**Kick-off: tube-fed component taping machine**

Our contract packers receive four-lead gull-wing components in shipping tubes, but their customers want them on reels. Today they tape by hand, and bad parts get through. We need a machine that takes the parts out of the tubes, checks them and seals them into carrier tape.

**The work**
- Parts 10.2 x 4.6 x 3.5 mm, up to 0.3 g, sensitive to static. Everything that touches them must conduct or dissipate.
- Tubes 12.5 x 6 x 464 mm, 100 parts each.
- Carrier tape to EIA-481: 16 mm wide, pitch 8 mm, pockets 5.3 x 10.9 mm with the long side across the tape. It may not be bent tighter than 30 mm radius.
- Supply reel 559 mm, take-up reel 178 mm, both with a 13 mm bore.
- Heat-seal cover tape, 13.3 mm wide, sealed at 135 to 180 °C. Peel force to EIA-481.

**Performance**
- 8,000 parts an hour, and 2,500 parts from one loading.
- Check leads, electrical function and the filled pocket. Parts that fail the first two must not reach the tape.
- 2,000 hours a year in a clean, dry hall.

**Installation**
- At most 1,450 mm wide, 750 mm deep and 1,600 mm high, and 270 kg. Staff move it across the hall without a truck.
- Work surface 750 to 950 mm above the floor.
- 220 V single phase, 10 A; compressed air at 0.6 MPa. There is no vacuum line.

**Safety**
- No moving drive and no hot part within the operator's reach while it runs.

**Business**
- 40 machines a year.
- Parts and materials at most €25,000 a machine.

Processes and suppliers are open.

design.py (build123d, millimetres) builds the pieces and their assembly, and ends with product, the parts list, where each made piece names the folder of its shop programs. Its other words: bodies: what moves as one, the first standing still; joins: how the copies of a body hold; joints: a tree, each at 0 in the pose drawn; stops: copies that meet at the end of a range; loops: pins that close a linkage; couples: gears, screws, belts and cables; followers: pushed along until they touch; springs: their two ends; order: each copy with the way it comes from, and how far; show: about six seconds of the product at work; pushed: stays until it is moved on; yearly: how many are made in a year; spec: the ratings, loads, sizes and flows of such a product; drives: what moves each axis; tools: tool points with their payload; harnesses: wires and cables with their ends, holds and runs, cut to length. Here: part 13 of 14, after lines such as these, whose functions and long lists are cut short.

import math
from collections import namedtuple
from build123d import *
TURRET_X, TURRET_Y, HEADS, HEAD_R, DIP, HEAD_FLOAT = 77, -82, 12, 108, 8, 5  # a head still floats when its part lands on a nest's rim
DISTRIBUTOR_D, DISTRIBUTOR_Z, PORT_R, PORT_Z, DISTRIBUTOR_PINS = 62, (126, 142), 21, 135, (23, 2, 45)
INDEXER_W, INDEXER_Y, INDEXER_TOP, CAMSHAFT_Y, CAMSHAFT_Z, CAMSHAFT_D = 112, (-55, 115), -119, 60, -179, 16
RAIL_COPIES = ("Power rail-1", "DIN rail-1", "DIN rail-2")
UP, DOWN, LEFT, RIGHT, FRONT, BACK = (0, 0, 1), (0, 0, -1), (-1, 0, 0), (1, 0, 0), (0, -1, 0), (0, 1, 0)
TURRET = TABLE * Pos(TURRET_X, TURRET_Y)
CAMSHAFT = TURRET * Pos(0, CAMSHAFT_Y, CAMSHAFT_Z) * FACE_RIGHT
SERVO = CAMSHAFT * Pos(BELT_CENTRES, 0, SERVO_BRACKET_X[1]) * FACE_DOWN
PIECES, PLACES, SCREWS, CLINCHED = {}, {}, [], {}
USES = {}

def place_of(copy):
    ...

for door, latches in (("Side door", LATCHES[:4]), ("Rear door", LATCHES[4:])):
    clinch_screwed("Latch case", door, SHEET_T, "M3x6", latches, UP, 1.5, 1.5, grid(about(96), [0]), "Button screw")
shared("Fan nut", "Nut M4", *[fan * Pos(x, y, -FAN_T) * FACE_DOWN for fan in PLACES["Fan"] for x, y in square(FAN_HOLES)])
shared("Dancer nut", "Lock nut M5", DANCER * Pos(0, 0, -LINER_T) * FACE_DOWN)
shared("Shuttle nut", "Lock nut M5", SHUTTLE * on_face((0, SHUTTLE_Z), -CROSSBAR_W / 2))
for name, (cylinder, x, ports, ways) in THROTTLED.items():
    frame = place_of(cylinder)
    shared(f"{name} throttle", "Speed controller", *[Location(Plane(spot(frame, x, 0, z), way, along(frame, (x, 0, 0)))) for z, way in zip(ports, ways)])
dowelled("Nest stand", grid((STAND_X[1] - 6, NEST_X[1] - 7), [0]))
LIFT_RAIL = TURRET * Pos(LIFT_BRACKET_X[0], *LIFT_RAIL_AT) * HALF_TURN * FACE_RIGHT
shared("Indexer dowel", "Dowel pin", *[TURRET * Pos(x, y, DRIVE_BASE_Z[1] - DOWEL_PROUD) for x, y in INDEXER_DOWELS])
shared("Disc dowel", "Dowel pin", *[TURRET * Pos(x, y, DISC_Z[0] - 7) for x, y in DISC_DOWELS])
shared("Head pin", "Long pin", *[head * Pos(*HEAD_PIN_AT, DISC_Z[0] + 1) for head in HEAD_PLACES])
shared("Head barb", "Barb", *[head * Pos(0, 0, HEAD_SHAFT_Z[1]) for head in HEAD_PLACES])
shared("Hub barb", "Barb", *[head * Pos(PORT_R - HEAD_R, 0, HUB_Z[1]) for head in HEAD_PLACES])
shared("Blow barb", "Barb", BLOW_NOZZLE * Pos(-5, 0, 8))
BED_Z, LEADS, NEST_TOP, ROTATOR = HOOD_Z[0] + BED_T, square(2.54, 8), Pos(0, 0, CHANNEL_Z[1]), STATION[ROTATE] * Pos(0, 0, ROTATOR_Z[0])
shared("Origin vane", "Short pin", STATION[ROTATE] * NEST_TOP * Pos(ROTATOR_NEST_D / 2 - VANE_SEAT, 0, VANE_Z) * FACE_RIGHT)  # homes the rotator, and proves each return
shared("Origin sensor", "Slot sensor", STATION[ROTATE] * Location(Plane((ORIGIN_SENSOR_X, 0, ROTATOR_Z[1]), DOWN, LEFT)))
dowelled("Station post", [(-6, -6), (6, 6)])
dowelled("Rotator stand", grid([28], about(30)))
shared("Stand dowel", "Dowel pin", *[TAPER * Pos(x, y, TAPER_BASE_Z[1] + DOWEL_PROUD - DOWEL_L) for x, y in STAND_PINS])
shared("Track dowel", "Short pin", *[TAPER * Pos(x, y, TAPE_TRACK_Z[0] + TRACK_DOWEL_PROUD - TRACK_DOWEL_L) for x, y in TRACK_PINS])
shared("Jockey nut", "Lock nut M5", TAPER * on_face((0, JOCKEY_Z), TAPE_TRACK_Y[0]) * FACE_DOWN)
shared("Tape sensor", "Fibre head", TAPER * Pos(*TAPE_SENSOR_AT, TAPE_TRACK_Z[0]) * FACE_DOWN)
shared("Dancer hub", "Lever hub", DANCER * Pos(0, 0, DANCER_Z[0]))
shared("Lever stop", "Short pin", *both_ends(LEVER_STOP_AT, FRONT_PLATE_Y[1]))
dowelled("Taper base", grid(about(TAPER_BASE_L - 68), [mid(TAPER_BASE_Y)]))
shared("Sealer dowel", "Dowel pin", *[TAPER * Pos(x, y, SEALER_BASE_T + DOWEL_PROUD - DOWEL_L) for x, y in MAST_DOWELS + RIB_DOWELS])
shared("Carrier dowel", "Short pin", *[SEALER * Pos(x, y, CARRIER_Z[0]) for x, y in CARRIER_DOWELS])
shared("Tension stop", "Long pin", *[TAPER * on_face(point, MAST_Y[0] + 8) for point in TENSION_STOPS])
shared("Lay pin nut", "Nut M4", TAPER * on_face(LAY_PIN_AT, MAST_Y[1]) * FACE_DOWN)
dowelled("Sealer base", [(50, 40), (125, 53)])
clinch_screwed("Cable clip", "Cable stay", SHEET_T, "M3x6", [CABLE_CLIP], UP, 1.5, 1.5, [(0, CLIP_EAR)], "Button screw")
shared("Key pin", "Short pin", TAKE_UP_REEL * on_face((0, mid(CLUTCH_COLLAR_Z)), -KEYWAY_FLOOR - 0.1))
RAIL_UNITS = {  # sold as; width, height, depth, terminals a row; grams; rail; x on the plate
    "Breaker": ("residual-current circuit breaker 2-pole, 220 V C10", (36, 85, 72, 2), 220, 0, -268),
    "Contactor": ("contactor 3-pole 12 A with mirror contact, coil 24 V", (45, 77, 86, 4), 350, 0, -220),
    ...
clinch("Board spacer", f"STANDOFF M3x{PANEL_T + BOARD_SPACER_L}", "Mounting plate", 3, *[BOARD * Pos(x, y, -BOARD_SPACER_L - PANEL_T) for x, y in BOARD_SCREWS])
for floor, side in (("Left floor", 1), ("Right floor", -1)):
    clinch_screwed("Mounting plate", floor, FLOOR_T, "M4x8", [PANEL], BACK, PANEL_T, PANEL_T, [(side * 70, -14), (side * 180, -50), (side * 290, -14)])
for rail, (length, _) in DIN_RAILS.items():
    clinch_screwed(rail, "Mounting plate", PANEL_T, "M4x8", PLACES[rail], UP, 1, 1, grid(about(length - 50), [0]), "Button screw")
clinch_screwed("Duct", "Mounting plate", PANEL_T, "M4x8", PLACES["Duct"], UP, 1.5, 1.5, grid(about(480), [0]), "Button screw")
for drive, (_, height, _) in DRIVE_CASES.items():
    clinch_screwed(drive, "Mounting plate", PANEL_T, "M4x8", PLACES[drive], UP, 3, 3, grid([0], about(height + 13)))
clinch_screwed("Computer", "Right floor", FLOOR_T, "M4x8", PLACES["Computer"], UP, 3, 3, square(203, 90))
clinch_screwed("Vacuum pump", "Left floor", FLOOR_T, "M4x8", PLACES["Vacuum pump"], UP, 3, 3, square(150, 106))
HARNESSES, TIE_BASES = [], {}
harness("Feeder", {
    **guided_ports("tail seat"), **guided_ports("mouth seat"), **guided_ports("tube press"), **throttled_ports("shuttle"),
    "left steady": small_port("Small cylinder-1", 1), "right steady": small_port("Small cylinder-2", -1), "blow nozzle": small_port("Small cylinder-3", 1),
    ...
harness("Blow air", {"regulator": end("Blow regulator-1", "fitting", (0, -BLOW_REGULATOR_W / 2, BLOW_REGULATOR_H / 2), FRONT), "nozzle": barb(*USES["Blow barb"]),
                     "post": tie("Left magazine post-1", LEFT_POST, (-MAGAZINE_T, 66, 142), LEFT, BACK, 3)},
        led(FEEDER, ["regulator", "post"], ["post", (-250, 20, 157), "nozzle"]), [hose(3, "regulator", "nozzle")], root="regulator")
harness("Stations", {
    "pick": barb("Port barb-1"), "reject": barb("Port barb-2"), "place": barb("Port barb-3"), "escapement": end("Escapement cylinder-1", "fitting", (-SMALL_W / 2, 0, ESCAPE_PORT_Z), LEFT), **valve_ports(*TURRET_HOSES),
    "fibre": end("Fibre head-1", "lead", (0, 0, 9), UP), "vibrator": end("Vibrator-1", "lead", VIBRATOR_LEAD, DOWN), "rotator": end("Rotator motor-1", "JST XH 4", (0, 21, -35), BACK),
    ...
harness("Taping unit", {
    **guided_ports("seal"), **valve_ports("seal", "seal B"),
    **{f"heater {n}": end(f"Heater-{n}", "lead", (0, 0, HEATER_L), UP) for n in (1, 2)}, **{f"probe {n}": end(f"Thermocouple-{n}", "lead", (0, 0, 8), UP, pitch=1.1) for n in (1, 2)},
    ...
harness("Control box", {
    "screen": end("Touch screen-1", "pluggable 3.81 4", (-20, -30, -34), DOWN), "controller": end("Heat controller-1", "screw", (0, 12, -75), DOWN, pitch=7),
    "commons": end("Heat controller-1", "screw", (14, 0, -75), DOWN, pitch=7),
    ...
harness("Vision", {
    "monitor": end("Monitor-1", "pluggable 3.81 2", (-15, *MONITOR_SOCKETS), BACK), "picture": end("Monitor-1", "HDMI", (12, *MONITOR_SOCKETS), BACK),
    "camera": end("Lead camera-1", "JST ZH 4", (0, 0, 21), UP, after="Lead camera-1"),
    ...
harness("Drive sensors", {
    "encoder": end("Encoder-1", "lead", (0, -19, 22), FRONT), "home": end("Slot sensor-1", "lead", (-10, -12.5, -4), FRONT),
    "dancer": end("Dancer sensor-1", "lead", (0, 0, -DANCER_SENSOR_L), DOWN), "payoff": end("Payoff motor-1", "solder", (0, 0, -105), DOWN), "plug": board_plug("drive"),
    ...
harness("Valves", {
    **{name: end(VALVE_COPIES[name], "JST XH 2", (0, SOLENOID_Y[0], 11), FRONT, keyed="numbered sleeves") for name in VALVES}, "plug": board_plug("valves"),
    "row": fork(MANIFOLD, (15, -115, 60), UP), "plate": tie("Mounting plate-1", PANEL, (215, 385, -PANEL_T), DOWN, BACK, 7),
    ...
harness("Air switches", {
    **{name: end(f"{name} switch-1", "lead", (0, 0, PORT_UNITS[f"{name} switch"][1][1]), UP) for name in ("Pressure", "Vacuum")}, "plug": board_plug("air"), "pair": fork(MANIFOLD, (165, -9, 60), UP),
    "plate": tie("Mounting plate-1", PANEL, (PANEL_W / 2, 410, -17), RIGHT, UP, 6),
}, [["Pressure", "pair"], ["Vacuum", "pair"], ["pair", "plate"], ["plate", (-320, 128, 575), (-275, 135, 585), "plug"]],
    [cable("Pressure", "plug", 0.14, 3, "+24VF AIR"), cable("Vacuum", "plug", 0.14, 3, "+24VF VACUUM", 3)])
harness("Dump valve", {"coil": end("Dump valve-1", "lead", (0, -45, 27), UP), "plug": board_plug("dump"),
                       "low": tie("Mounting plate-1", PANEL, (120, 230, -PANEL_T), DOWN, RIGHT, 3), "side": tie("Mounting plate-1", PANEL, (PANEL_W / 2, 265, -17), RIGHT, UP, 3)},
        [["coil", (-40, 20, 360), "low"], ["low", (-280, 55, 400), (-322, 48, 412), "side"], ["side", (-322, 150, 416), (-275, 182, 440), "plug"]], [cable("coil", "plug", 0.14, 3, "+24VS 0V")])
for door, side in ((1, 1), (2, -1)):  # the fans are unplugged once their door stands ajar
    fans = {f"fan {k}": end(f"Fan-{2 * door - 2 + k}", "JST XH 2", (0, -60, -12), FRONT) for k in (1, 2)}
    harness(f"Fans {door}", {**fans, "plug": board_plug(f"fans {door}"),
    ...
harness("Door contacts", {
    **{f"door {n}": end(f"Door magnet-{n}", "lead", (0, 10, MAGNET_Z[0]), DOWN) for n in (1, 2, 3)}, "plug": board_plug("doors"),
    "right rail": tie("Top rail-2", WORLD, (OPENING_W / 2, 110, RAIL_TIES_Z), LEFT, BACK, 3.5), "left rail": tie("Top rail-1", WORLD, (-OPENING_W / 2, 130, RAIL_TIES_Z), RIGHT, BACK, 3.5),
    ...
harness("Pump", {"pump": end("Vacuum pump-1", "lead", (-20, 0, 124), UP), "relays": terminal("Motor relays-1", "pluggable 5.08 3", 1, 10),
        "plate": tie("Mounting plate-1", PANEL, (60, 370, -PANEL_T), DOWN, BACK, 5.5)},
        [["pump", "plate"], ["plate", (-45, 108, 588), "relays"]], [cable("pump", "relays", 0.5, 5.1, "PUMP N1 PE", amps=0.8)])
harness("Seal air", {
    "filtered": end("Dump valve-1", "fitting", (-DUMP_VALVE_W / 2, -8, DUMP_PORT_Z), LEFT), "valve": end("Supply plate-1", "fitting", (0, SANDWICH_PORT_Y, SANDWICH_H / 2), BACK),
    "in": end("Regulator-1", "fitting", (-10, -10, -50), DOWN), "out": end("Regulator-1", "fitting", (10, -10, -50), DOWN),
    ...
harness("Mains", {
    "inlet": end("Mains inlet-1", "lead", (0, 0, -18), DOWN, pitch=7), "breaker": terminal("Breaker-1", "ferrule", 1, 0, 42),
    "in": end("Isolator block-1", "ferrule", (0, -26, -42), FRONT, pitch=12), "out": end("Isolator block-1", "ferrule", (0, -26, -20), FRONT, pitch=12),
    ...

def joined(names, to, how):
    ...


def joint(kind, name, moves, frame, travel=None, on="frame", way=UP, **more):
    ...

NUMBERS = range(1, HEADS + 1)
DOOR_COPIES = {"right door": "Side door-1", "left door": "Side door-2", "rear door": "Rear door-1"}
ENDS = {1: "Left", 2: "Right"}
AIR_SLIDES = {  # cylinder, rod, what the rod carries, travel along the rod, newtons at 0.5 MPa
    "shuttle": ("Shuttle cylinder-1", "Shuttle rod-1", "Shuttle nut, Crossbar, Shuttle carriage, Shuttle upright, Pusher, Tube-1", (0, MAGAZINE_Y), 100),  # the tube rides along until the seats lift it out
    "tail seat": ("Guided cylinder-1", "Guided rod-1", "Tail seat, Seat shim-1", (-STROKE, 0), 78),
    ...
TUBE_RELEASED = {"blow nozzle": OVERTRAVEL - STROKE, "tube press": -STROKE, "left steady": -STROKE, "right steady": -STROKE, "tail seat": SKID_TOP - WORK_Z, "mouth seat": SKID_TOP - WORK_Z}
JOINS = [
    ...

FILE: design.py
    *joined("Drive pin, Pilot bush", "Drive plate", "press"), *joined("Indexer dowel", "Indexer case", "press"), *joined("Spindle bush, Distributor pin", "Turret column", "press"),
    *joined("Disc dowel", "Turret hub", "press"), *joined("Head guide, Head pin", "Turret disc", "press"),
    *joined("Test pin", "Test socket", "glue"), *joined("Mirror", "Mirror block", "glue"), *joined("Reject cup", "Table", "rests"),
    *[[f"Wheel bearing outer-{n + k}", f"{hand} {plate} plate-1", "press"] for n, hand in ENDS.items() for k, plate in ((0, "front"), (2, "rear"))],
    *joined("Wheel bearing inner-1, Wheel bearing inner-3", "Idle shaft", "press"), *joined("Wheel bearing inner-2, Wheel bearing inner-4", "Feed shaft", "press"),
    *[[USES["Lever stop"][n - 1], f"{hand} front plate-1", "press"] for n, hand in ENDS.items()],
    *joined("Lever hub-1, Lever hub-2", "Press lever", "press"), *joined("Roller clip", "Press axle", "snap"),
    *joined("Stand dowel", "Taper base", "press"), *joined("Track dowel", "Track stand", "press"), *joined("Sealer dowel", "Sealer base", "press"),
    *joined("Tension stop", "Sealer mast", "press"), *joined("Carrier dowel", "Blade carrier", "press"), *joined("Tension pin", "Tension arm", "press"),
    *joined("Cover sleeve", "Reel arm", "press"), *joined("Cover bush", "Cover sleeve", "press"), *joined("Cover axle", "Cover hub", "press"), *joined("Reel pin-4", "Take-up hub", "press"),
    *joined("Key pin", "Clutch collar", "press"), *joined("Clutch lining-1", "Clutch collar", "glue"), *joined("Clutch lining-2", "Clutch plate", "glue"),
    *joined("Cable bush", "Sensor bar", "press"), *joined("Table dowel, Port bush", "Table", "press"),
    *joined("Touch glass", "Touch screen", "glue"), *joined("Controller clip", "Heat controller", "clamp"), *joined("Post socket, Front post clamp, Rear post clamp", "Monitor post", "clamp"),
    *[join for unit, (_, _, _, rail, *_) in RAIL_UNITS.items() for join in joined(unit, RAIL_COPIES[rail], "snap")],
    *[[f"End stop-{2 * k + n}", rail, "snap"] for k, rail in enumerate(RAIL_COPIES) for n in ENDS], *joined("Duct cover", "Duct", "snap"),
    *joined("Earth stud-1, Earth stud-3, Earth stud-5", "Mounting plate", "weld"), *joined("Earth stud-2", "Box floor", "weld"), *joined("Earth stud-4", "Table", "weld"),
    *joined("Earth stud-6", "Right floor", "weld"), *joined("Earth stud-7, Earth stud-8", "Bottom rail", "weld"), *joined("Earth stud-9", "Rear sill", "weld"),
    *[[f"Earth tab-{n}", copy, "weld"] for n, copy in enumerate(DOOR_COPIES.values(), 1)], *[[nut, sheet, "press"] for nut, (sheet, _) in CLINCHED.items()],
    *[[base, host, "glue"] for base, host in TIE_BASES.items()],
]

JOINTS = [
    joint("hinge", "camshaft", "camshaft", CAMSHAFT),
    joint("hinge", "servo", "servo rotor", SERVO, way=DOWN),
    joint("hinge", "index", "index plate", TURRET * Pos(0, 0, INDEXER_TOP), way=DOWN),
    joint("slide", "lift", "lift", LIFT_RAIL, (-DIP, 0), way=BACK),
    joint("slide", "dip", "turret", TURRET, (-DIP, 0), on="index plate"),
    joint("slide", "distributor float", "distributor", TURRET * Pos(0, 0, PORT_Z), (-DIP, 0)),
    *[joint("slide", f"head {n}", f"head {n}", place_of(f"Head guide-{n}"), (0, HEAD_FLOAT), on="turret", holds_by="load") for n in NUMBERS],
    joint("hinge", "rotator", "rotator", ROTATOR),
    *[joint("slide", name, name, place_of(cylinder), travel, **({"after": TUBE_RELEASED} if name == "shuttle" else {})) for name, (cylinder, _, _, travel, _) in AIR_SLIDES.items()],
